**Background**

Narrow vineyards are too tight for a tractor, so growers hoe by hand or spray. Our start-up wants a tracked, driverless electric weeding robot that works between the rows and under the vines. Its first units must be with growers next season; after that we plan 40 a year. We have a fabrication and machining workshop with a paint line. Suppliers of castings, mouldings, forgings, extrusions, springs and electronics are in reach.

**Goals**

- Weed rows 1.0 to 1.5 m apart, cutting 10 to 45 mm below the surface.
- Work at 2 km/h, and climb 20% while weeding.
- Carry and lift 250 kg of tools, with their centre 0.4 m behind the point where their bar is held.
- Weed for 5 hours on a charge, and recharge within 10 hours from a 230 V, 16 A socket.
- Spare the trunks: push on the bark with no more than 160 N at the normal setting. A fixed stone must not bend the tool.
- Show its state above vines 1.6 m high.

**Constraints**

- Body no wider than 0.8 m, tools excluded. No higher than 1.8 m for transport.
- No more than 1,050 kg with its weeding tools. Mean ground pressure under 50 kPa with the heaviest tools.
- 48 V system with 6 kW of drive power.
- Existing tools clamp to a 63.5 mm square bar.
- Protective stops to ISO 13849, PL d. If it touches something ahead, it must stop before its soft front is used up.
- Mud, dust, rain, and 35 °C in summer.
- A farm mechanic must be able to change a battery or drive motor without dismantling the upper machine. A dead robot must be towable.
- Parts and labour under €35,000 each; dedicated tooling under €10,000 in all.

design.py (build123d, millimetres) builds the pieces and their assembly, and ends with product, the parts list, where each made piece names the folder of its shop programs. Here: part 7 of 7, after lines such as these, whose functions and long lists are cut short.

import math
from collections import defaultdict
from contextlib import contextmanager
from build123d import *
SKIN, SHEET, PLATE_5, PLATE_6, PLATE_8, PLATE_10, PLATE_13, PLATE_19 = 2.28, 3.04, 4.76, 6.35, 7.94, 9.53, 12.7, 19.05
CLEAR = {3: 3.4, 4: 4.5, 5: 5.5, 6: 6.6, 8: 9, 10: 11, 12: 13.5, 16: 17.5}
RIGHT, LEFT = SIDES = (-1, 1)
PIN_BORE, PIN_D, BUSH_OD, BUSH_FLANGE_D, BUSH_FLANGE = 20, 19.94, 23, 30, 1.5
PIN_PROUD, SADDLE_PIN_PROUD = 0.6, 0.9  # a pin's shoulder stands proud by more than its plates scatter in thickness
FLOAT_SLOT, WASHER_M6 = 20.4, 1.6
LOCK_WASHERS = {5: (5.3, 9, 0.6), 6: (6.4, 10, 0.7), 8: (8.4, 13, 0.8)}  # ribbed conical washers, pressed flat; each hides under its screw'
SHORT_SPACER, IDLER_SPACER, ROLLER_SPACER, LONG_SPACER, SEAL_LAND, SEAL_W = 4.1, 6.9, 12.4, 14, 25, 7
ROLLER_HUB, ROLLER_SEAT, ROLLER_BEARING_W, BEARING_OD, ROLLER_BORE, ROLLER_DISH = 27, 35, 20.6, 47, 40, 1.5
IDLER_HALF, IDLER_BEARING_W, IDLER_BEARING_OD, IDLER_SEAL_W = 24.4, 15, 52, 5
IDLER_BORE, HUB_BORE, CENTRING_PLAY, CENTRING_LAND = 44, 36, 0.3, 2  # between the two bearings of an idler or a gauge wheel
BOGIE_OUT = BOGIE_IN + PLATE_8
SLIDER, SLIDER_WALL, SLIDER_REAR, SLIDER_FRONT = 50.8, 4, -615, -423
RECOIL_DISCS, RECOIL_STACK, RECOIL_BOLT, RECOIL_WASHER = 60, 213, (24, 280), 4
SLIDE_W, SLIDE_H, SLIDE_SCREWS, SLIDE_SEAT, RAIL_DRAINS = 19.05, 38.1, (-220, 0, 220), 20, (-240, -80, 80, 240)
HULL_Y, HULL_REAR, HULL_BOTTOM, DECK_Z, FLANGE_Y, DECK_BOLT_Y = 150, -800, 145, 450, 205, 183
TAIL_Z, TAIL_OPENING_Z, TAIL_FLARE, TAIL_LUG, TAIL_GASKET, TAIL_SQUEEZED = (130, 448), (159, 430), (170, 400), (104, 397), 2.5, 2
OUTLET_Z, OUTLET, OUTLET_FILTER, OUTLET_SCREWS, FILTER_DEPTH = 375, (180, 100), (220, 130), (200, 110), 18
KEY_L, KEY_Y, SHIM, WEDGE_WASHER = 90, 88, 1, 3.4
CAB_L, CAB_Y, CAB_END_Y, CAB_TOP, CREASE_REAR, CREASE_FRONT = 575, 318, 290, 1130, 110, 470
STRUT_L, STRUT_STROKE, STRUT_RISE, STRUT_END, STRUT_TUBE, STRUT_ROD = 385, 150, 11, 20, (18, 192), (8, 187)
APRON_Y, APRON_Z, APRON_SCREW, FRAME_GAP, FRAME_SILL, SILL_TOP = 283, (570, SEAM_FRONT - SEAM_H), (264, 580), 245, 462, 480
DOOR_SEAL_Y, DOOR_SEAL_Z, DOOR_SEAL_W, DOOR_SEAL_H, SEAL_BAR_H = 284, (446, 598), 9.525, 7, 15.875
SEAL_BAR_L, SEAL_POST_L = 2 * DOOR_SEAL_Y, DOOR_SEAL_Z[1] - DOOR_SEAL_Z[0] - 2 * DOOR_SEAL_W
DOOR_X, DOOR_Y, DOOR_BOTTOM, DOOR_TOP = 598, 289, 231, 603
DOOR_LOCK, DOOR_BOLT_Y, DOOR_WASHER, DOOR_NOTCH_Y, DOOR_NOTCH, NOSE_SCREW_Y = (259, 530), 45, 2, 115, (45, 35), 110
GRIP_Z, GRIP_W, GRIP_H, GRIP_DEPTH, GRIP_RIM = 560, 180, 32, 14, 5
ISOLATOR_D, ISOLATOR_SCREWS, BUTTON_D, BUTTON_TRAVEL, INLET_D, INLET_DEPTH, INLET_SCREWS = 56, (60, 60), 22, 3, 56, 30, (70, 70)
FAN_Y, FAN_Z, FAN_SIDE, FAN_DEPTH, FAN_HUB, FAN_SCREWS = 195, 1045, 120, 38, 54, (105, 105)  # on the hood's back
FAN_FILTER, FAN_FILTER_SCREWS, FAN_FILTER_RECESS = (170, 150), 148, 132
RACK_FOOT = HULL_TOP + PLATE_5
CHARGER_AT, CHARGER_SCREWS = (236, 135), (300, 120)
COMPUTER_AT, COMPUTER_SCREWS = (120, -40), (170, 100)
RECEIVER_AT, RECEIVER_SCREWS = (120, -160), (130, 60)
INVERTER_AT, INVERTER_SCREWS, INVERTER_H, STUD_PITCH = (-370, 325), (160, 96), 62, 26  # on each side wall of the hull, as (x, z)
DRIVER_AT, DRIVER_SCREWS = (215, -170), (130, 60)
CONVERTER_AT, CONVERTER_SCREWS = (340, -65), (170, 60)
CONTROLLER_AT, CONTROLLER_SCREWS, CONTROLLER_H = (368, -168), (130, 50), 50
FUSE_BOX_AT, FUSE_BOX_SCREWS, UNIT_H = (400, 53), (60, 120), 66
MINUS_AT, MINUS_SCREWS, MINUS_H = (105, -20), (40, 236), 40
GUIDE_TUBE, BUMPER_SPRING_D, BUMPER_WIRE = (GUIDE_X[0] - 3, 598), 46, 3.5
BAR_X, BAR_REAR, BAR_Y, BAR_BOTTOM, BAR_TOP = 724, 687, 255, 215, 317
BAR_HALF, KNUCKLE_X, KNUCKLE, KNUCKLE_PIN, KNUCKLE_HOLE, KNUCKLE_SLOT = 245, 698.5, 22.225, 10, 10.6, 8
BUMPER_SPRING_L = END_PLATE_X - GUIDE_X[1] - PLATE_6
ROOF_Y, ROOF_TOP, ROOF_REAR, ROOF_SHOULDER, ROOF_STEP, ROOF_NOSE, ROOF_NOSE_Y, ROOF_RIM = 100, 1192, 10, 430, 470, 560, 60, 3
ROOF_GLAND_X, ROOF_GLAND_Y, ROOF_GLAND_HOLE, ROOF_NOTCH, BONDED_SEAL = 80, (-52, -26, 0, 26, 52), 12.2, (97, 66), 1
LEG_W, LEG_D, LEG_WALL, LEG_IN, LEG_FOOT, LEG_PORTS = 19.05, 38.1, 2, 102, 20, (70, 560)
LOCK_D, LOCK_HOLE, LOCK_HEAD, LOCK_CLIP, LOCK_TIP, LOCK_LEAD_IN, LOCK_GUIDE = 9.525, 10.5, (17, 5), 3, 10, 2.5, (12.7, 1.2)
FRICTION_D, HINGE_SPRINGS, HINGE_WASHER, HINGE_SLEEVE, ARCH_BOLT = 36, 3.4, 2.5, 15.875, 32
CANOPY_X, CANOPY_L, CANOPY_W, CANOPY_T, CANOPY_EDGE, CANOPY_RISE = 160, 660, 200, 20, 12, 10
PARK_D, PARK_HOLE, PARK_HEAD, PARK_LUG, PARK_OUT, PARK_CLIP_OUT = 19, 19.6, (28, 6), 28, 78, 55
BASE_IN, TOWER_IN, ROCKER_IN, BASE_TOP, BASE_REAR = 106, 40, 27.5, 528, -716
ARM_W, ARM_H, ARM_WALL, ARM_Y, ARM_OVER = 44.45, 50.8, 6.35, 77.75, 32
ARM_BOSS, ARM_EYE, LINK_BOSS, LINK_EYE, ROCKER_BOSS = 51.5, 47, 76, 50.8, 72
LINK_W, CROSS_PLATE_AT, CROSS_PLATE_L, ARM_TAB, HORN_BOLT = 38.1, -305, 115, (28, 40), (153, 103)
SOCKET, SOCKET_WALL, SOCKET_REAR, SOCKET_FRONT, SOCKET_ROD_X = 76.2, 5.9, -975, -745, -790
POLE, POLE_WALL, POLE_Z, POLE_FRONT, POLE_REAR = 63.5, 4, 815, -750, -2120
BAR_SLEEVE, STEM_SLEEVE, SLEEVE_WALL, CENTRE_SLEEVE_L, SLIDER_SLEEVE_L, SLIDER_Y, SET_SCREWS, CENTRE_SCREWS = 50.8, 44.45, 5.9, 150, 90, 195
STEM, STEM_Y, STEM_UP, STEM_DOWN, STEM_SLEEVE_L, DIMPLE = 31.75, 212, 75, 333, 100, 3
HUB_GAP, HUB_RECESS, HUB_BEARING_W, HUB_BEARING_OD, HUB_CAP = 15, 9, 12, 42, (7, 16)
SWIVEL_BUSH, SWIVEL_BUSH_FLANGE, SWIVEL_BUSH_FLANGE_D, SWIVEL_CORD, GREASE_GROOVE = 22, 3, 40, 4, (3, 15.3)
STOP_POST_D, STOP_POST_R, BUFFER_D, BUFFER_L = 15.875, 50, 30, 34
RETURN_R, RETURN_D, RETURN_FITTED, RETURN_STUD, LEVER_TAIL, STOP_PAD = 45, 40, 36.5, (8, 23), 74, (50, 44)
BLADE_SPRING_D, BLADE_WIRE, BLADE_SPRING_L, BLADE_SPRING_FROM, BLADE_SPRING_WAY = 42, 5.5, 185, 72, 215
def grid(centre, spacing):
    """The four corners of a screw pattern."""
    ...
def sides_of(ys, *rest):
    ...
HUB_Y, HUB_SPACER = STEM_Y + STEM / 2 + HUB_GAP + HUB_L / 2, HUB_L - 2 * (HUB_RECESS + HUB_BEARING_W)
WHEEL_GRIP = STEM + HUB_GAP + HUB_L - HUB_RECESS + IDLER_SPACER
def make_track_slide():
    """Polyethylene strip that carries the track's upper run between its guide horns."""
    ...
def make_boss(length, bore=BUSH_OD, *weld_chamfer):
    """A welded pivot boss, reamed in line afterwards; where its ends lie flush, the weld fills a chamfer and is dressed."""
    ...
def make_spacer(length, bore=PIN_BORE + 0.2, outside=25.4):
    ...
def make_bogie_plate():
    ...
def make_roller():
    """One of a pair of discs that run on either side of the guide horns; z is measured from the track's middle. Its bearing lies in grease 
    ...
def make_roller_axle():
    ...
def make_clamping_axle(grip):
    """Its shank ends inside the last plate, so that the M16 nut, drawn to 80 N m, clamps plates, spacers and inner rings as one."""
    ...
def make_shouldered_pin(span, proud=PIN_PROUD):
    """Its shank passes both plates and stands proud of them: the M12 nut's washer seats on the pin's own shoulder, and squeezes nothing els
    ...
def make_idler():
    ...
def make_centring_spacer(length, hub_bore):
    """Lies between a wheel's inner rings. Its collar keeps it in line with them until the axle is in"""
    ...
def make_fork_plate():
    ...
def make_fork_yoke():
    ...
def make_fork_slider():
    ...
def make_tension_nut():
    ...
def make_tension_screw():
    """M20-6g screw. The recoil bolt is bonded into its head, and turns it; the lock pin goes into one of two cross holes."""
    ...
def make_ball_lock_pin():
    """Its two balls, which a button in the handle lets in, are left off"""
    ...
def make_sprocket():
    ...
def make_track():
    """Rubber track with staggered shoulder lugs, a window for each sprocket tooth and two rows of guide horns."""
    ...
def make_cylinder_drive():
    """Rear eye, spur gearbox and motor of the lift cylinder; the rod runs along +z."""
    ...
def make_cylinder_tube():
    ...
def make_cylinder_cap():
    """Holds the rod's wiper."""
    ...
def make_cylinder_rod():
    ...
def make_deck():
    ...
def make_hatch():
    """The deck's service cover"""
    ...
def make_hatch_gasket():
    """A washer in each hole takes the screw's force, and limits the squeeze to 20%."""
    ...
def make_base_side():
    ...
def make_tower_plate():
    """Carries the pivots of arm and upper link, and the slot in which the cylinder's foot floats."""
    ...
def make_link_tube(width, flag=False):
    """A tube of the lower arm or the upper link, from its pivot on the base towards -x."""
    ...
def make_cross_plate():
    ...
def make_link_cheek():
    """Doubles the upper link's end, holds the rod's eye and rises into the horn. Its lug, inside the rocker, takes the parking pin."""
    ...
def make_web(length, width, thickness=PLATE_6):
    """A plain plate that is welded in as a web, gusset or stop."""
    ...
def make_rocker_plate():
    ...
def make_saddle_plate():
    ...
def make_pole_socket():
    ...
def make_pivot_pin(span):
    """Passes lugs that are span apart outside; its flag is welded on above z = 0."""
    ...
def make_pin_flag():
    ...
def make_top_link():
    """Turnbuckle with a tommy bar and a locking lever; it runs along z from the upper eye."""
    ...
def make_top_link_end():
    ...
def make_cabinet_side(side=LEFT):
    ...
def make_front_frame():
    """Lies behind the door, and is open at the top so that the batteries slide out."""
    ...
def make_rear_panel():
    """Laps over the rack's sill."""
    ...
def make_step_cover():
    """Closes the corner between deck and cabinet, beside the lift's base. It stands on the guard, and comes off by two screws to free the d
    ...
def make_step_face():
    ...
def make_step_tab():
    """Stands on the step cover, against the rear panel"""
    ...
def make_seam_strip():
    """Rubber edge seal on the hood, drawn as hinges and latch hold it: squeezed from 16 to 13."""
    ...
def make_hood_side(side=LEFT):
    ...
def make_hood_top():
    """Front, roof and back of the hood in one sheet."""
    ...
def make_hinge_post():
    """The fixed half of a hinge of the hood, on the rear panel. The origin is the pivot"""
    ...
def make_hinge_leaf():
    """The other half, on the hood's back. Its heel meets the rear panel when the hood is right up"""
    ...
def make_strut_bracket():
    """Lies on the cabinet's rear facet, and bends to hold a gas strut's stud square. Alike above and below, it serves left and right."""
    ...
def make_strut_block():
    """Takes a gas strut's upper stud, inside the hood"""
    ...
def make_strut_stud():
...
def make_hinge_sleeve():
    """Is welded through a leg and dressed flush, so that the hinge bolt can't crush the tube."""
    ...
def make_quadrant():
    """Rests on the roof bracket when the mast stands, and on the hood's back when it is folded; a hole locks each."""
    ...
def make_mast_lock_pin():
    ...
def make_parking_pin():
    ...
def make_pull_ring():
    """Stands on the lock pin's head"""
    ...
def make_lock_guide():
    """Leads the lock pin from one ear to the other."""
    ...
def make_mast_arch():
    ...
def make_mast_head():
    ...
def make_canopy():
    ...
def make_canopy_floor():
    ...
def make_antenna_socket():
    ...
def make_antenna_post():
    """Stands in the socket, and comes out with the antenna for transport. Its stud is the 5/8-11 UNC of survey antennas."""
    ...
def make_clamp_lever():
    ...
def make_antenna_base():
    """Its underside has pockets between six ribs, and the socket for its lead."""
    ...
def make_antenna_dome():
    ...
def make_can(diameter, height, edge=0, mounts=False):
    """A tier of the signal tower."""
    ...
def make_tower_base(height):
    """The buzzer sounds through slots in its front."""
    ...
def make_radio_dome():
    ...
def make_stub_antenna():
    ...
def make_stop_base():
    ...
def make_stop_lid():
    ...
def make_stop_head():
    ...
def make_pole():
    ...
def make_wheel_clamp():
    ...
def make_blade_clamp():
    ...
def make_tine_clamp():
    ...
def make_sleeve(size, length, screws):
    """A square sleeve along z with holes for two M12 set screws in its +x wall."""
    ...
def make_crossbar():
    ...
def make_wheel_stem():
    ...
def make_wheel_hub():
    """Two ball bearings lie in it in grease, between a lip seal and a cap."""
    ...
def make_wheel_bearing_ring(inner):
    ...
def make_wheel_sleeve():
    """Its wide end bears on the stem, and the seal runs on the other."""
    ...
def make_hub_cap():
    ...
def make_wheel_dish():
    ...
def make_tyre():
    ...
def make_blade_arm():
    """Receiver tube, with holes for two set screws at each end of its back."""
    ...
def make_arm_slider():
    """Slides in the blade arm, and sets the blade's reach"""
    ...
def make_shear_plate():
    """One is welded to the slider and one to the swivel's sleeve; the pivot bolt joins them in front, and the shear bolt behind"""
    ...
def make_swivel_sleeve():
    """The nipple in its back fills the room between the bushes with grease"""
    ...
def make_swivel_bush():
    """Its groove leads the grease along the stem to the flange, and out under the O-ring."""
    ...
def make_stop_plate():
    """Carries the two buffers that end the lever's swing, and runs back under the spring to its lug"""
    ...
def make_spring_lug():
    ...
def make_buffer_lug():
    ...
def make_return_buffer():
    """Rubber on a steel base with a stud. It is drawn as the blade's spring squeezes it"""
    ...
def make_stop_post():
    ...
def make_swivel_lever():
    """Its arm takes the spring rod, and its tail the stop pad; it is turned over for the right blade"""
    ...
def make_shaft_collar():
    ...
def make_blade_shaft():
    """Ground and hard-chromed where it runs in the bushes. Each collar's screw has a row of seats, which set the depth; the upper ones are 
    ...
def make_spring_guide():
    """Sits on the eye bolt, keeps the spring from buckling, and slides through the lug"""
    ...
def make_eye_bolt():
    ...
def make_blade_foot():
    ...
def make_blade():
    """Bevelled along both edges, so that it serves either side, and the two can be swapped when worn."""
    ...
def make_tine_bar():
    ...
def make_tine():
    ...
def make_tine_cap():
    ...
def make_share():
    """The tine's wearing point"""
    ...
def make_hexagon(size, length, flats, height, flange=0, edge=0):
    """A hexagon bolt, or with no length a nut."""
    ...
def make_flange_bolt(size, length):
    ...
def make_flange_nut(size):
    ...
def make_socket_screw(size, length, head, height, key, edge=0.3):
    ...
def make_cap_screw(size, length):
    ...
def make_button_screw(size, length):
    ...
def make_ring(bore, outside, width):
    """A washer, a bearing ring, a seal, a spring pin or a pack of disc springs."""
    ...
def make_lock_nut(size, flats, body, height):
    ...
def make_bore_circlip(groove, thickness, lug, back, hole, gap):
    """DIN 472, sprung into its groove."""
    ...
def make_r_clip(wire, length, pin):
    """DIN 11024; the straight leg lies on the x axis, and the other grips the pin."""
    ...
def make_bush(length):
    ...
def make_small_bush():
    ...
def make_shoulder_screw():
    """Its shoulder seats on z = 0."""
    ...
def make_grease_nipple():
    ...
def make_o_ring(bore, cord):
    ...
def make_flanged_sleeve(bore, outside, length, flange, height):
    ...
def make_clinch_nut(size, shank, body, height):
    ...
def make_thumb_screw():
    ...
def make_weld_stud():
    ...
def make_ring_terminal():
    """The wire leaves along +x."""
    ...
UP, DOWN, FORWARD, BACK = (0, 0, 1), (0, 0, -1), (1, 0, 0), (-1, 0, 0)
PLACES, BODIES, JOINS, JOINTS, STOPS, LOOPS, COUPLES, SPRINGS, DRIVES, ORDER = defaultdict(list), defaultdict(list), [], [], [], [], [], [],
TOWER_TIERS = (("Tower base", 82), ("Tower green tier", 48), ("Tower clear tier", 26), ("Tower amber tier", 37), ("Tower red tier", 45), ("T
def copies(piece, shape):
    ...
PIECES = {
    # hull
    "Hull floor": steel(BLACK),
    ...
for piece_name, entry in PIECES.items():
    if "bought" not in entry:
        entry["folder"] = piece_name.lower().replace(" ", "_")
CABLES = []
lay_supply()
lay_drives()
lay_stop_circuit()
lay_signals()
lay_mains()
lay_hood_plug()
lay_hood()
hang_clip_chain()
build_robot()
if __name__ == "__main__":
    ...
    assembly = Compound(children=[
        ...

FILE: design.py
        *copies("Sprocket", make_sprocket()),  # Sprocket
        *copies("Wedge-lock washer", make_ring(13, 25.4, WEDGE_WASHER)),  # Wedge-lock washer
        *copies("Fork slider", make_fork_slider()),  # Fork slider
        *copies("Fork yoke", make_fork_yoke()),  # Fork yoke
        *copies("Tension nut", make_tension_nut()),  # Tension nut
        *copies("Fork plate", make_fork_plate()),  # Fork plate
        *copies("Idler", make_idler()),  # Idler
        *copies("Idler bearing outer ring", make_ring(30.6, IDLER_BEARING_OD, IDLER_BEARING_W)),  # Idler bearing outer ring
        *copies("Idler bearing inner ring", make_ring(PIN_BORE, 30.4, IDLER_BEARING_W)),  # Idler bearing inner ring
        *copies("Idler axle", make_clamping_axle(SLIDER + 2 * PLATE_8)),  # Idler axle
        *copies("Idler spacer", make_spacer(IDLER_SPACER, outside=SEAL_LAND)),  # Idler spacer
        *copies("Centring spacer", make_centring_spacer(IDLER_SPACER, IDLER_BORE)),  # Centring spacer
        *copies("Tension screw", make_tension_screw()),  # Tension screw
        *copies("Ball lock pin", make_ball_lock_pin()),  # Ball lock pin
        *copies("Recoil springs", make_ring(25.4, 50, RECOIL_STACK)),  # Recoil springs
        *copies("Recoil bolt", make_hexagon(*RECOIL_BOLT, 36, 15)),  # Recoil bolt
        *copies("Outer bogie plate", make_bogie_plate()),  # Outer bogie plate
        *copies("Inner bogie plate", make_bogie_plate()),  # Inner bogie plate
        *copies("Roller axle", make_roller_axle()),  # Roller axle
        *copies("Roller", make_roller()),  # Roller
        *copies("Roller bearing outer ring", make_ring(29.2, BEARING_OD, ROLLER_BEARING_W)),  # Roller bearing outer ring
        *copies("Roller bearing inner ring", make_ring(PIN_BORE, 29, ROLLER_BEARING_W)),  # Roller bearing inner ring
        *copies("Bore circlip 47", make_bore_circlip(49.5, 1.75, 6.4, 4.4, 2.5, 7.3)),  # Bore circlip 47
        *copies("Roller spacer", make_spacer(ROLLER_SPACER, outside=SEAL_LAND)),  # Roller spacer
        *copies("Short spacer", make_spacer(SHORT_SPACER)),  # Short spacer
        *copies("Long spacer", make_spacer(LONG_SPACER)),  # Long spacer
        *copies("Bogie pin", make_shouldered_pin(2 * BOGIE_OUT)),  # Bogie pin
        *copies("Track slide", make_track_slide()),  # Track slide
        *copies("Track", make_track()),  # Track
        *copies("Fan frame", make_fan_frame()),  # Fan frame
        *copies("Fan rotor", make_fan_rotor()),  # Fan rotor
        *copies("Inlet filter", make_air_filter(FAN_FILTER, (FAN_SIDE, FAN_SIDE), sides_of(FAN_FILTER_SCREWS / 2, 0), FAN_FILTER_RECESS)),  # Inlet filter
        *copies("Outlet filter", make_air_filter(OUTLET_FILTER, OUTLET, grid((0, 0), OUTLET_SCREWS))),  # Outlet filter
        *copies("Inverter", make_unit(INVERTER_SCREWS, INVERTER_H, studs=5)),  # Inverter
        *copies("Lift driver", make_unit(DRIVER_SCREWS, UNIT_H, fins=9)),  # Lift driver
        *copies("Converter", make_unit(CONVERTER_SCREWS, UNIT_H, fins=9)),  # Converter
        *copies("Contactor", make_contactor()),  # Contactor
        *copies("Isolator", make_isolator()),  # Isolator
        *copies("Isolator handle", make_isolator_handle()),  # Isolator handle
        *copies("Button body", make_button_body()),  # Button body
        *copies("Button cap", make_button_cap()),  # Button cap
        *copies("Main fuse", make_main_fuse()),  # Main fuse
        *copies("Fuse box", make_fuse_box()),  # Fuse box
        *copies("Copper link", make_copper_link()),  # Copper link
        *copies("Main lug", make_main_lug()),  # Main lug
        *copies("Minus bar", make_unit(MINUS_SCREWS, MINUS_H)),  # Minus bar
        *copies("Safety controller", make_unit(CONTROLLER_SCREWS, CONTROLLER_H)),  # Safety controller
        *copies("Rack floor", make_rack_floor()),  # Rack floor
        *copies("Rack sill", make_web(SILL_TOP - RACK_FOOT, 2 * (CAB_END_Y - 6), SHEET)),  # Rack sill
        *copies("Floor seal", make_floor_seal()),  # Floor seal
        *copies("Rack side", make_rack_side()),  # Rack side
        *copies("Rack rail", make_rack_rail()),  # Rack rail
        *copies("Earth stud", make_weld_stud()),  # Earth stud
        *copies("Ring terminal", make_ring_terminal()),  # Ring terminal
        *copies("Battery", make_battery()),  # Battery
        *copies("Hull battery", make_hull_battery()),  # Hull battery
        *copies("Tray", make_tray()),  # Tray
        *copies("Power tray", make_power_tray()),  # Power tray
        *copies("Charger", make_unit(CHARGER_SCREWS, 70, fins=12)),  # Charger
        *copies("Computer", make_unit(COMPUTER_SCREWS, 48, fins=10)),  # Computer
        *copies("RTK receiver", make_unit(RECEIVER_SCREWS, 34)),  # RTK receiver
        *copies("Control box", make_control_box()),  # Control box
        *copies("Control box lid", make_control_box_lid()),  # Control box lid
        *copies("Safety board", make_safety_board()),  # Safety board
        *copies("Cable gland", make_gland()),  # Cable gland
        *copies("Tool socket", make_tool_socket()),  # Tool socket
        *copies("Panel nut M32", make_hexagon(32, 0, 41, 7)),  # Panel nut M32
        *copies("Panel nut M22", make_hexagon(BUTTON_D, 0, 26, 5)),  # Panel nut M22
        *copies("Panel nut M12", make_hexagon(12, 0, 18, 5)),  # Panel nut M12
        *copies("Bumper switch", make_proximity_switch()),  # Bumper switch
        *copies("Bumper bar", make_bumper_bar()),  # Bumper bar
        *copies("Guide shaft", make_guide_shaft()),  # Guide shaft
        *copies("Bumper end plate", make_web(BAR_TOP - BAR_BOTTOM - 18, 56)),  # Bumper end plate
        *copies("Knuckle", make_knuckle()),  # Knuckle
        *copies("Knuckle pin", make_ring(6, KNUCKLE_PIN, 100)),  # Knuckle pin
        *copies("Bumper arm right", make_bumper_arm(RIGHT)),  # Bumper arm right
        *copies("Bumper arm left", make_bumper_arm(LEFT)),  # Bumper arm left
        *copies("Bumper pad", make_bumper_pad()),  # Bumper pad
        *copies("Bumper spring", make_coil_spring(BUMPER_SPRING_D, BUMPER_WIRE, BUMPER_SPRING_L)),  # Bumper spring
        *copies("Sensor flag", make_sensor_flag()),  # Sensor flag
        *copies("Deck", make_deck()),  # Deck
        *copies("Hatch", make_hatch()),  # Hatch
        *copies("Hatch gasket", make_hatch_gasket()),  # Hatch gasket
        *copies("Base gusset", make_web(BASE_TOP - DECK_Z, BASE_IN - TOWER_IN - PLATE_10)),  # Base gusset
        *copies("Tower plate", make_tower_plate()),  # Tower plate
        *copies("Base side", make_base_side()),  # Base side
        *copies("Track guard right", make_track_guard(RIGHT)),  # Track guard right
        *copies("Track guard left", make_track_guard(LEFT)),  # Track guard left
        *copies("Cross plate", make_cross_plate()),  # Cross plate
        *copies("Arm tab", make_web(*ARM_TAB)),  # Arm tab
        *copies("Arm tube", make_link_tube(ARM_W, flag=True)),  # Arm tube
        *copies("Arm boss", make_boss(ARM_BOSS)),  # Arm boss
        *copies("Arm eye", make_boss(ARM_EYE, PIN_BORE)),  # Arm eye
        *copies("Cylinder drive", make_cylinder_drive()),  # Cylinder drive
        *copies("Cylinder tube", make_cylinder_tube()),  # Cylinder tube
        *copies("Cylinder cap", make_cylinder_cap()),  # Cylinder cap
        *copies("Cylinder rod", make_cylinder_rod()),  # Cylinder rod
        *copies("Float pin", make_shouldered_pin(2 * (TOWER_IN + PLATE_10))),  # Float pin
        *copies("Link tube", make_link_tube(LINK_W)),  # Link tube
        *copies("Link cheek", make_link_cheek()),  # Link cheek
        *copies("Horn cap", make_web(46, LINK_W)),  # Horn cap
        *copies("Horn spacer", make_spacer(LINK_W, CLEAR[8], 15.875)),  # Horn spacer
        *copies("Link boss", make_boss(LINK_BOSS)),  # Link boss
        *copies("Link eye", make_boss(LINK_EYE, BUSH_OD, 2.4)),  # Link eye
        *copies("Rocker web", make_web(110, 2 * ROCKER_IN)),  # Rocker web
        *copies("Rocker plate", make_rocker_plate()),  # Rocker plate
        *copies("Rocker boss", make_boss(ROCKER_BOSS)),  # Rocker boss
        *copies("Parking pin", make_parking_pin()),  # Parking pin
        *copies("Parking clip", make_r_clip(4, 78, PARK_D)),  # Parking clip
        *copies("Pole socket", make_pole_socket()),  # Pole socket
        *copies("Saddle plate", make_saddle_plate()),  # Saddle plate
        *copies("Top link", make_top_link()),  # Top link
        *copies("Top link end", make_top_link_end()),  # Top link end
        *copies("Top link pin", make_shouldered_pin(SOCKET + 2 * PLATE_13, SADDLE_PIN_PROUD)),  # Top link pin
        *copies("Base pin", make_pivot_pin(2 * (BASE_IN + PLATE_10))),  # Base pin
        *copies("Arm pin", make_pivot_pin(2 * ARM_Y + ARM_W)),  # Arm pin
        *copies("Tower pin", make_pivot_pin(2 * (TOWER_IN + PLATE_10))),  # Tower pin
        *copies("Rocker pin", make_pivot_pin(2 * (ROCKER_IN + PLATE_10))),  # Rocker pin
        *copies("Rod pin", make_pivot_pin(LINK_W + 2 * PLATE_6)),  # Rod pin
        *copies("Pin flag", make_pin_flag()),  # Pin flag
        *copies("Front frame", make_front_frame()),  # Front frame
        *copies("Cabinet side right", make_cabinet_side(RIGHT)),  # Cabinet side right
        *copies("Cabinet side left", make_cabinet_side(LEFT)),  # Cabinet side left
        *copies("Rear panel", make_rear_panel()),  # Rear panel
        *copies("Step cover", make_step_cover()),  # Step cover
        *copies("Step face", make_step_face()),  # Step face
        *copies("Step tab", make_step_tab()),  # Step tab
        *copies("Seam strip", make_seam_strip()),  # Seam strip
        *copies("Hood top", make_hood_top()),  # Hood top
        *copies("Hood side right", make_hood_side(RIGHT)),  # Hood side right
        *copies("Hood side left", make_hood_side(LEFT)),  # Hood side left
        *copies("Hinge post", make_hinge_post()),  # Hinge post
        *copies("Hinge leaf", make_hinge_leaf()),  # Hinge leaf
        *copies("Strut bracket", make_strut_bracket()),  # Strut bracket
        *copies("Strut block", make_strut_block()),  # Strut block
        *copies("Strut stud", make_strut_stud()),  # Strut stud
        *copies("Strut tube", make_strut_end(*STRUT_TUBE, STRUT_ROD[0] + 0.2)),  # Strut tube
        *copies("Strut rod", make_strut_end(*STRUT_ROD)),  # Strut rod
        *copies("Latch case", make_latch_case()),  # Latch case
        *copies("Latch spindle", make_latch_spindle()),  # Latch spindle
        *copies("Latch handle", make_latch_handle()),  # Latch handle
        *copies("Latch hook", make_latch_hook()),  # Latch hook
        *copies("Hood apron", make_hood_apron()),  # Hood apron
        *copies("Apron skin", make_apron_skin()),  # Apron skin
        *copies("Striker plate", make_striker_plate()),  # Striker plate
        *copies("Striker", make_striker()),  # Striker
        *copies("Socket plate", make_socket_plate()),  # Socket plate
        *copies("Signal socket", make_hood_socket()),  # Signal socket
        *copies("Signal plug", make_hood_plug()),  # Signal plug
        *copies("Roof gland", make_roof_gland()),  # Roof gland
        *copies("Lamp base", make_lamp_base()),  # Lamp base
        *copies("Lamp lens", make_lamp_lens()),  # Lamp lens
        *copies("Charge inlet", make_charge_inlet()),  # Charge inlet
        *copies("Stub antenna", make_stub_antenna()),  # Stub antenna
        *copies("Door", make_door()),  # Door
        *copies("Grip pocket", make_grip_pocket()),  # Grip pocket
        *copies("Grip end", make_web(GRIP_DEPTH, GRIP_H + 2 * GRIP_RIM, SKIN)),  # Grip end
        *copies("Seal bar", make_web(SEAL_BAR_H, SEAL_BAR_L, DOOR_SEAL_W)),  # Seal bar
        *copies("Seal post", make_web(SEAL_BAR_H, SEAL_POST_L, DOOR_SEAL_W)),  # Seal post
        *copies("Door seal", make_door_seal()),  # Door seal
        *copies("Door spacer", make_spacer(DOOR_X - SKIN - CAB_L, CLEAR[8], 15.875)),  # Door spacer
        *copies("Door lock", make_socket_screw(6, 30, 28, 6, 8, 2)),  # Door lock
        *copies("Roof base", make_roof_base()),  # Roof base
        *copies("Roof bracket", make_roof_bracket()),  # Roof bracket
        *copies("Roof nose", make_roof_nose()),  # Roof nose
        *copies("Lock ear", make_lock_ear()),  # Lock ear
        *copies("Handle", make_handle()),  # Handle
        *copies("Mast switch tab", make_mast_switch_tab()),  # Mast switch tab
        *copies("Mast switch", make_proximity_switch()),  # Mast switch
        *copies("Lock guide", make_lock_guide()),  # Lock guide
        *copies("Antenna socket", make_antenna_socket()),  # Antenna socket
        *copies("Antenna post", make_antenna_post()),  # Antenna post
        *copies("Clamp lever", make_clamp_lever()),  # Clamp lever
        *copies("Antenna base", make_antenna_base()),  # Antenna base
        *copies("Antenna dome", make_antenna_dome()),  # Antenna dome
        *copies("Stop base", make_stop_base()),  # Stop base
        *copies("Stop lid", make_stop_lid()),  # Stop lid
        *copies("Stop head", make_stop_head()),  # Stop head
        *copies("Mast head", make_mast_head()),  # Mast head
        *copies("Mast leg", make_mast_leg()),  # Mast leg
        *copies("Hinge sleeve", make_hinge_sleeve()),  # Hinge sleeve
        *copies("Quadrant", make_quadrant()),  # Quadrant
        *copies("Mast arch", make_mast_arch()),  # Mast arch
        *copies("Canopy spacer", make_ring(6.4, 12, CANOPY_RISE)),  # Canopy spacer
        *copies("Canopy floor", make_canopy_floor()),  # Canopy floor
        *copies("Canopy", make_canopy()),  # Canopy
        *copies("Tower base", make_tower_base(TOWER_TIERS[0][1])),  # Tower base
        *copies("Tower green tier", make_can(70, TOWER_TIERS[1][1])),  # Tower green tier
        *copies("Tower clear tier", make_can(70, TOWER_TIERS[2][1])),  # Tower clear tier
        *copies("Tower amber tier", make_can(70, TOWER_TIERS[3][1])),  # Tower amber tier
        *copies("Tower red tier", make_can(70, TOWER_TIERS[4][1])),  # Tower red tier
        *copies("Tower cap", make_can(70, TOWER_TIERS[5][1], 4)),  # Tower cap
        *copies("Radio dome", make_radio_dome()),  # Radio dome
        *copies("Mast lock pin", make_mast_lock_pin()),  # Mast lock pin
        *copies("Pull ring", make_pull_ring()),  # Pull ring
        *copies("R-clip", make_r_clip(2, 41, LOCK_D)),  # R-clip
        *copies("Hinge bolt", make_hexagon(10, 45, 16, 6.4)),  # Hinge bolt
        *copies("Friction washer", make_ring(10.5, FRICTION_D, LEG_IN - ROOF_Y)),  # Friction washer
        *copies("Hinge springs", make_ring(10.2, 28, HINGE_SPRINGS)),  # Hinge springs
        *copies("Pole", make_pole()),  # Pole
        *copies("Centre sleeve", make_sleeve(BAR_SLEEVE, CENTRE_SLEEVE_L, CENTRE_SCREWS)),  # Centre sleeve
        *copies("Wheel clamp", make_wheel_clamp()),  # Wheel clamp
        *copies("Crossbar", make_crossbar()),  # Crossbar
        *copies("Slider sleeve", make_sleeve(BAR_SLEEVE, SLIDER_SLEEVE_L, SET_SCREWS)),  # Slider sleeve
        *copies("Stem sleeve", make_sleeve(STEM_SLEEVE, STEM_SLEEVE_L, SET_SCREWS)),  # Stem sleeve
        *copies("Wheel stem", make_wheel_stem()),  # Wheel stem
        *copies("Wheel hub", make_wheel_hub()),  # Wheel hub
        *copies("Wheel bearing outer ring", make_wheel_bearing_ring(inner=False)),  # Wheel bearing outer ring
        *copies("Wheel bearing inner ring", make_wheel_bearing_ring(inner=True)),  # Wheel bearing inner ring
        *copies("Hub spacer", make_centring_spacer(HUB_SPACER, HUB_BORE)),  # Hub spacer
        *copies("Wheel sleeve", make_wheel_sleeve()),  # Wheel sleeve
        *copies("Hub cap", make_hub_cap()),  # Hub cap
        *copies("Wheel dish", make_wheel_dish()),  # Wheel dish
        *copies("Tyre", make_tyre()),  # Tyre
        *copies("Wheel axle", make_clamping_axle(WHEEL_GRIP)),  # Wheel axle
        *copies("Blade arm", make_blade_arm()),  # Blade arm
        *copies("Blade clamp", make_blade_clamp()),  # Blade clamp
        *copies("Arm slider", make_arm_slider()),  # Arm slider

        *copies("Shear plate", make_shear_plate()),  # Shear plate
        *copies("Shear bolt", make_hexagon(6, 30, 10, 4)),  # Shear bolt
        *copies("Swivel sleeve", make_swivel_sleeve()),  # Swivel sleeve
        *copies("Stop plate", make_stop_plate()),  # Stop plate
        *copies("Stop post", make_stop_post()),  # Stop post
        *copies("Spring lug", make_spring_lug()),  # Spring lug
        *copies("Buffer lug", make_buffer_lug()),  # Buffer lug
        *copies("Swivel bush", make_swivel_bush()),  # Swivel bush
        *copies("Swivel seal", make_o_ring(SWIVEL_BUSH_FLANGE_D, SWIVEL_CORD)),  # Swivel seal
        *copies("Grease nipple", make_grease_nipple()),  # Grease nipple
        *copies("Buffer", make_ring(15.2, BUFFER_D, BUFFER_L)),  # Buffer
        *copies("Return buffer", make_return_buffer()),  # Return buffer
        *copies("Blade shaft", make_blade_shaft()),  # Blade shaft
        *copies("Blade foot", make_blade_foot()),  # Blade foot
        *copies("Blade", make_blade()),  # Blade
        *copies("Shaft collar", make_shaft_collar()),  # Shaft collar
        *copies("Swivel lever", make_swivel_lever()),  # Swivel lever
        *copies("Stop pad", make_web(*STOP_PAD)),  # Stop pad
        *copies("Blade spring", make_coil_spring(BLADE_SPRING_D, BLADE_WIRE, BLADE_SPRING_L)),  # Blade spring
        *copies("Spring guide", make_spring_guide()),  # Spring guide
        *copies("Eye bolt", make_eye_bolt()),  # Eye bolt
        *copies("Tine bar", make_tine_bar()),  # Tine bar
        *copies("Tine clamp", make_tine_clamp()),  # Tine clamp
        *copies("Tine", make_tine()),  # Tine
        *copies("Share", make_share()),  # Share
        *copies("Tine cap", make_tine_cap()),  # Tine cap
        *copies("Pivot bush 11.5", make_bush(11.5)),  # Pivot bush 11.5
        *copies("Pivot bush 21.5", make_bush(21.5)),  # Pivot bush 21.5
        *copies("Small bush", make_small_bush()),  # Small bush
        *copies("Shoulder screw", make_shoulder_screw()),  # Shoulder screw
        *copies("Lip seal 25x40", make_ring(SEAL_LAND, ROLLER_BORE, SEAL_W)),  # Lip seal 25x40
        *copies("Lip seal 25x42", make_ring(SEAL_LAND, HUB_BEARING_OD, SEAL_W)),  # Lip seal 25x42
        *copies("Lip seal 25x47", make_ring(SEAL_LAND, BEARING_OD, SEAL_W)),  # Lip seal 25x47
        *copies("Lip seal 25x52", make_ring(SEAL_LAND, IDLER_BEARING_OD, IDLER_SEAL_W)),  # Lip seal 25x52
        *copies("Washer M24", make_ring(25, 44, RECOIL_WASHER)),  # Washer M24
        *copies("Washer M16", make_ring(17, 30, 3)),  # Washer M16
        *copies("Washer M12", make_ring(13, 24, 2.5)),  # Washer M12
        *copies("Wide washer M12", make_ring(13, 37, 3)),  # Wide washer M12
        *copies("Wide washer M10", make_ring(10.5, 30, HINGE_WASHER)),  # Wide washer M10
        *copies("Wide washer M8", make_ring(8.4, 24, DOOR_WASHER)),  # Wide washer M8
        *copies("Bonded seal", make_ring(8.7, 14, BONDED_SEAL)),  # Bonded seal
        *copies("Washer M10", make_ring(10.5, 20, TAIL_SQUEEZED)),  # Washer M10
        *copies("Washer M6", make_ring(6.4, 12, WASHER_M6)),  # Washer M6
        *copies("Lock washer M8", make_ring(*LOCK_WASHERS[8])),  # Lock washer M8
        *copies("Lock washer M6", make_ring(*LOCK_WASHERS[6])),  # Lock washer M6
        *copies("Lock washer M5", make_ring(*LOCK_WASHERS[5])),  # Lock washer M5
        *copies("Nut M6", make_hexagon(6, 0, 10, 5.2)),  # Nut M6
        *copies("Nut M12", make_hexagon(12, 0, 18, 10.8)),  # Nut M12
        *copies("Jam nut M12", make_hexagon(12, 0, 18, 6)),  # Jam nut M12
        *copies("Jam nut M10", make_hexagon(10, 0, 16, 5)),  # Jam nut M10
        *copies("Lock nut M16", make_lock_nut(16, 24, 14.8, 19.6)),  # Lock nut M16
        *copies("Lock nut M12", make_lock_nut(12, 18, 10.8, 14.4)),  # Lock nut M12
        *copies("Lock nut M10", make_lock_nut(10, 16, 8.4, 11.4)),  # Lock nut M10
        *copies("Lock nut M6", make_lock_nut(6, 10, 5.2, 7)),  # Lock nut M6
        *copies("Lock nut M4", make_lock_nut(4, 7, 3.2, 5)),  # Lock nut M4
        *copies("Thin nut M12x1", make_hexagon(12, 0, 18, 6)),  # Thin nut M12x1
        *copies("Clinch nut M6", make_clinch_nut(6, 8.7, 11, 4)),  # Clinch nut M6
        *copies("Clinch nut M5", make_clinch_nut(5, 6.4, 8.7, 2)),  # Clinch nut M5
        *copies("Thumb screw", make_thumb_screw()),  # Thumb screw
        *copies("Set screw M12x30", make_hexagon(12, 30, 18, 7.5)),  # Set screw M12x30
        *copies("Set screw M10x25", make_hexagon(10, 25, 16, 6.4)),  # Set screw M10x25
        *copies("Weld nut M6", make_hexagon(6, 0, 11, 5)),  # Weld nut M6
        *copies("Weld nut M8", make_hexagon(8, 0, 14, 6.5)),  # Weld nut M8
        *copies("Weld nut M12", make_hexagon(12, 0, 19, 10)),  # Weld nut M12
        *copies("Slide sleeve", make_flanged_sleeve(6.4, 8, SLIDE_SEAT - 1.5, 12, 1.5)),  # Slide sleeve
        *copies("Cable bush 10", make_flanged_sleeve(7, 10, 4.5, 13, 1.5)),  # Cable bush 10
        *copies("Cable bush 16", make_flanged_sleeve(11, 16, 4.5, 21, 2)),  # Cable bush 16
        *copies("Button screw M5x8", make_button_screw(5, 8)),  # Button screw M5x8
        *copies("Button screw M6x10", make_button_screw(6, 10)),  # Button screw M6x10
        *copies("Button screw M6x12", make_button_screw(6, 12)),  # Button screw M6x12
        *copies("Button screw M6x16", make_button_screw(6, 16)),  # Button screw M6x16
        *copies("Button screw M8x12", make_button_screw(8, 12)),  # Button screw M8x12
        *copies("Button screw M8x16", make_button_screw(8, 16)),  # Button screw M8x16
        *copies("Cap screw M3x8", make_cap_screw(3, 8)),  # Cap screw M3x8
        *copies("Cap screw M4x12", make_cap_screw(4, 12)),  # Cap screw M4x12
        *copies("Cap screw M4x50", make_cap_screw(4, 50)),  # Cap screw M4x50
        *copies("Cap screw M5x10", make_cap_screw(5, 10)),  # Cap screw M5x10
        *copies("Cap screw M5x12", make_cap_screw(5, 12)),  # Cap screw M5x12
        *copies("Cap screw M5x16", make_cap_screw(5, 16)),  # Cap screw M5x16
        *copies("Cap screw M5x25", make_cap_screw(5, 25)),  # Cap screw M5x25
        *copies("Cap screw M6x12", make_cap_screw(6, 12)),  # Cap screw M6x12
        *copies("Cap screw M6x16", make_cap_screw(6, 16)),  # Cap screw M6x16
        *copies("Cap screw M6x30", make_cap_screw(6, 30)),  # Cap screw M6x30
        *copies("Cap screw M8x16", make_cap_screw(8, 16)),  # Cap screw M8x16
        *copies("Cap screw M8x25", make_cap_screw(8, 25)),  # Cap screw M8x25
        *copies("Flange bolt M6x12", make_flange_bolt(6, 12)),  # Flange bolt M6x12
        *copies("Flange bolt M6x50", make_flange_bolt(6, 50)),  # Flange bolt M6x50
        *copies("Flange bolt M8x16", make_flange_bolt(8, 16)),  # Flange bolt M8x16
        *copies("Flange bolt M8x25", make_flange_bolt(8, 25)),  # Flange bolt M8x25
        *copies("Flange bolt M8x30", make_flange_bolt(8, 30)),  # Flange bolt M8x30
        *copies("Flange bolt M8x40", make_flange_bolt(8, 40)),  # Flange bolt M8x40
        *copies("Flange bolt M8x60", make_flange_bolt(8, 60)),  # Flange bolt M8x60
        *copies("Flange bolt M10x20", make_flange_bolt(10, 20)),  # Flange bolt M10x20
        *copies("Flange bolt M10x30", make_flange_bolt(10, 30)),  # Flange bolt M10x30
        *copies("Flange bolt M10x35", make_flange_bolt(10, 35)),  # Flange bolt M10x35
        *copies("Flange bolt M12x25", make_flange_bolt(12, 25)),  # Flange bolt M12x25
        *copies("Flange bolt M12x30", make_flange_bolt(12, 30)),  # Flange bolt M12x30
        *copies("Flange bolt M12x35", make_flange_bolt(12, 35)),  # Flange bolt M12x35
        *copies("Flange bolt M12x100", make_flange_bolt(12, 100)),  # Flange bolt M12x100
        *copies("Flange bolt M16x120", make_flange_bolt(16, 120)),  # Flange bolt M16x120
        *copies("Flange nut M6", make_flange_nut(6)),  # Flange nut M6
        *copies("Flange nut M8", make_flange_nut(8)),  # Flange nut M8
        *copies("Flange nut M12", make_flange_nut(12)),  # Flange nut M12
        *copies("Flange nut M16", make_flange_nut(16)),  # Flange nut M16
    ])

    product = {
        "name": "Tracked vineyard weeding robot",
        "yearly": 40,
        "pieces": PIECES,
        "bodies": BODIES,
        "joins": JOINS,  # welds are MIG, those of the weld nuts by projection and of the studs by discharge
        "joints": JOINTS,
        "stops": STOPS,
        "loops": LOOPS,
        "couples": COUPLES,
        "springs": SPRINGS,
        "drives": DRIVES,
        "tools": [{"on": "Pole socket-1", "at": [SOCKET_REAR, 0, POLE_Z], "payload_kg": 250}],
        "digs": [f"{piece}-{k + 1}" for piece in ("Share", "Tine", "Blade", "Blade foot", "Blade shaft") for k in range(len(PLACES[piece]))],
        "bends": [["R-clip-1", "Mast lock pin-1"], ["Parking clip-1", "Parking pin-1"]],
        "rolls": {"along": FORWARD, "wheels": [["right sprocket", "Sprocket-1"], ["left sprocket", "Sprocket-2"]]},
        "cables": CABLES,
        "order": ORDER,
        "show": [
            {"move": {"parking clip": PARK_CLIP_OUT}, "seconds": 0.2},
            {"move": {"parking pin": PARK_OUT}, "seconds": 0.2},
            {"move": {"lift": -122, "float.slide": 0, "tool pitch": 0}, "seconds": 1.3},
            {"move": {"lift": -152, "float.slide": 30, "tool pitch": 0}, "seconds": 0.4},
            {"move": {"roll": 900}, "seconds": 2, "steady": True},
            {"move": {"right blade": 35, "left blade": 35}, "seconds": 0.4},
            {"move": {"right blade": 0, "left blade": 0, "right bumper arm": 60, "left bumper arm": 20}, "seconds": 0.4},
            {"move": {"lift": 0, "float.slide": 0, "tool pitch": 0, "right bumper arm": 0, "left bumper arm": 0}, "seconds": 1.4},
        ],
        "spec": {
            "grams": 933000,
            "volts": 48,
            "watts": 6000,
            "flows": [{"of": "air", "in": [SKIN + FAN_DEPTH + 5, -FAN_Y, FAN_Z], "out": [HULL_REAR - 10, 0, OUTLET_Z]}],
            "loads": [
                {"on": "Pole-1", "newtons": 2450, "way": DOWN, "at": [-1400, 0, POLE_Z]},  # the rated 250 kg, at the tools' centre of mass
                {"on": "Share-2", "newtons": 400, "way": BACK},  # a tine's draught in firm soil
                {"on": "Blade-1", "newtons": 600, "way": BACK},  # a blade's draught in hard soil
            ],
        },
    }
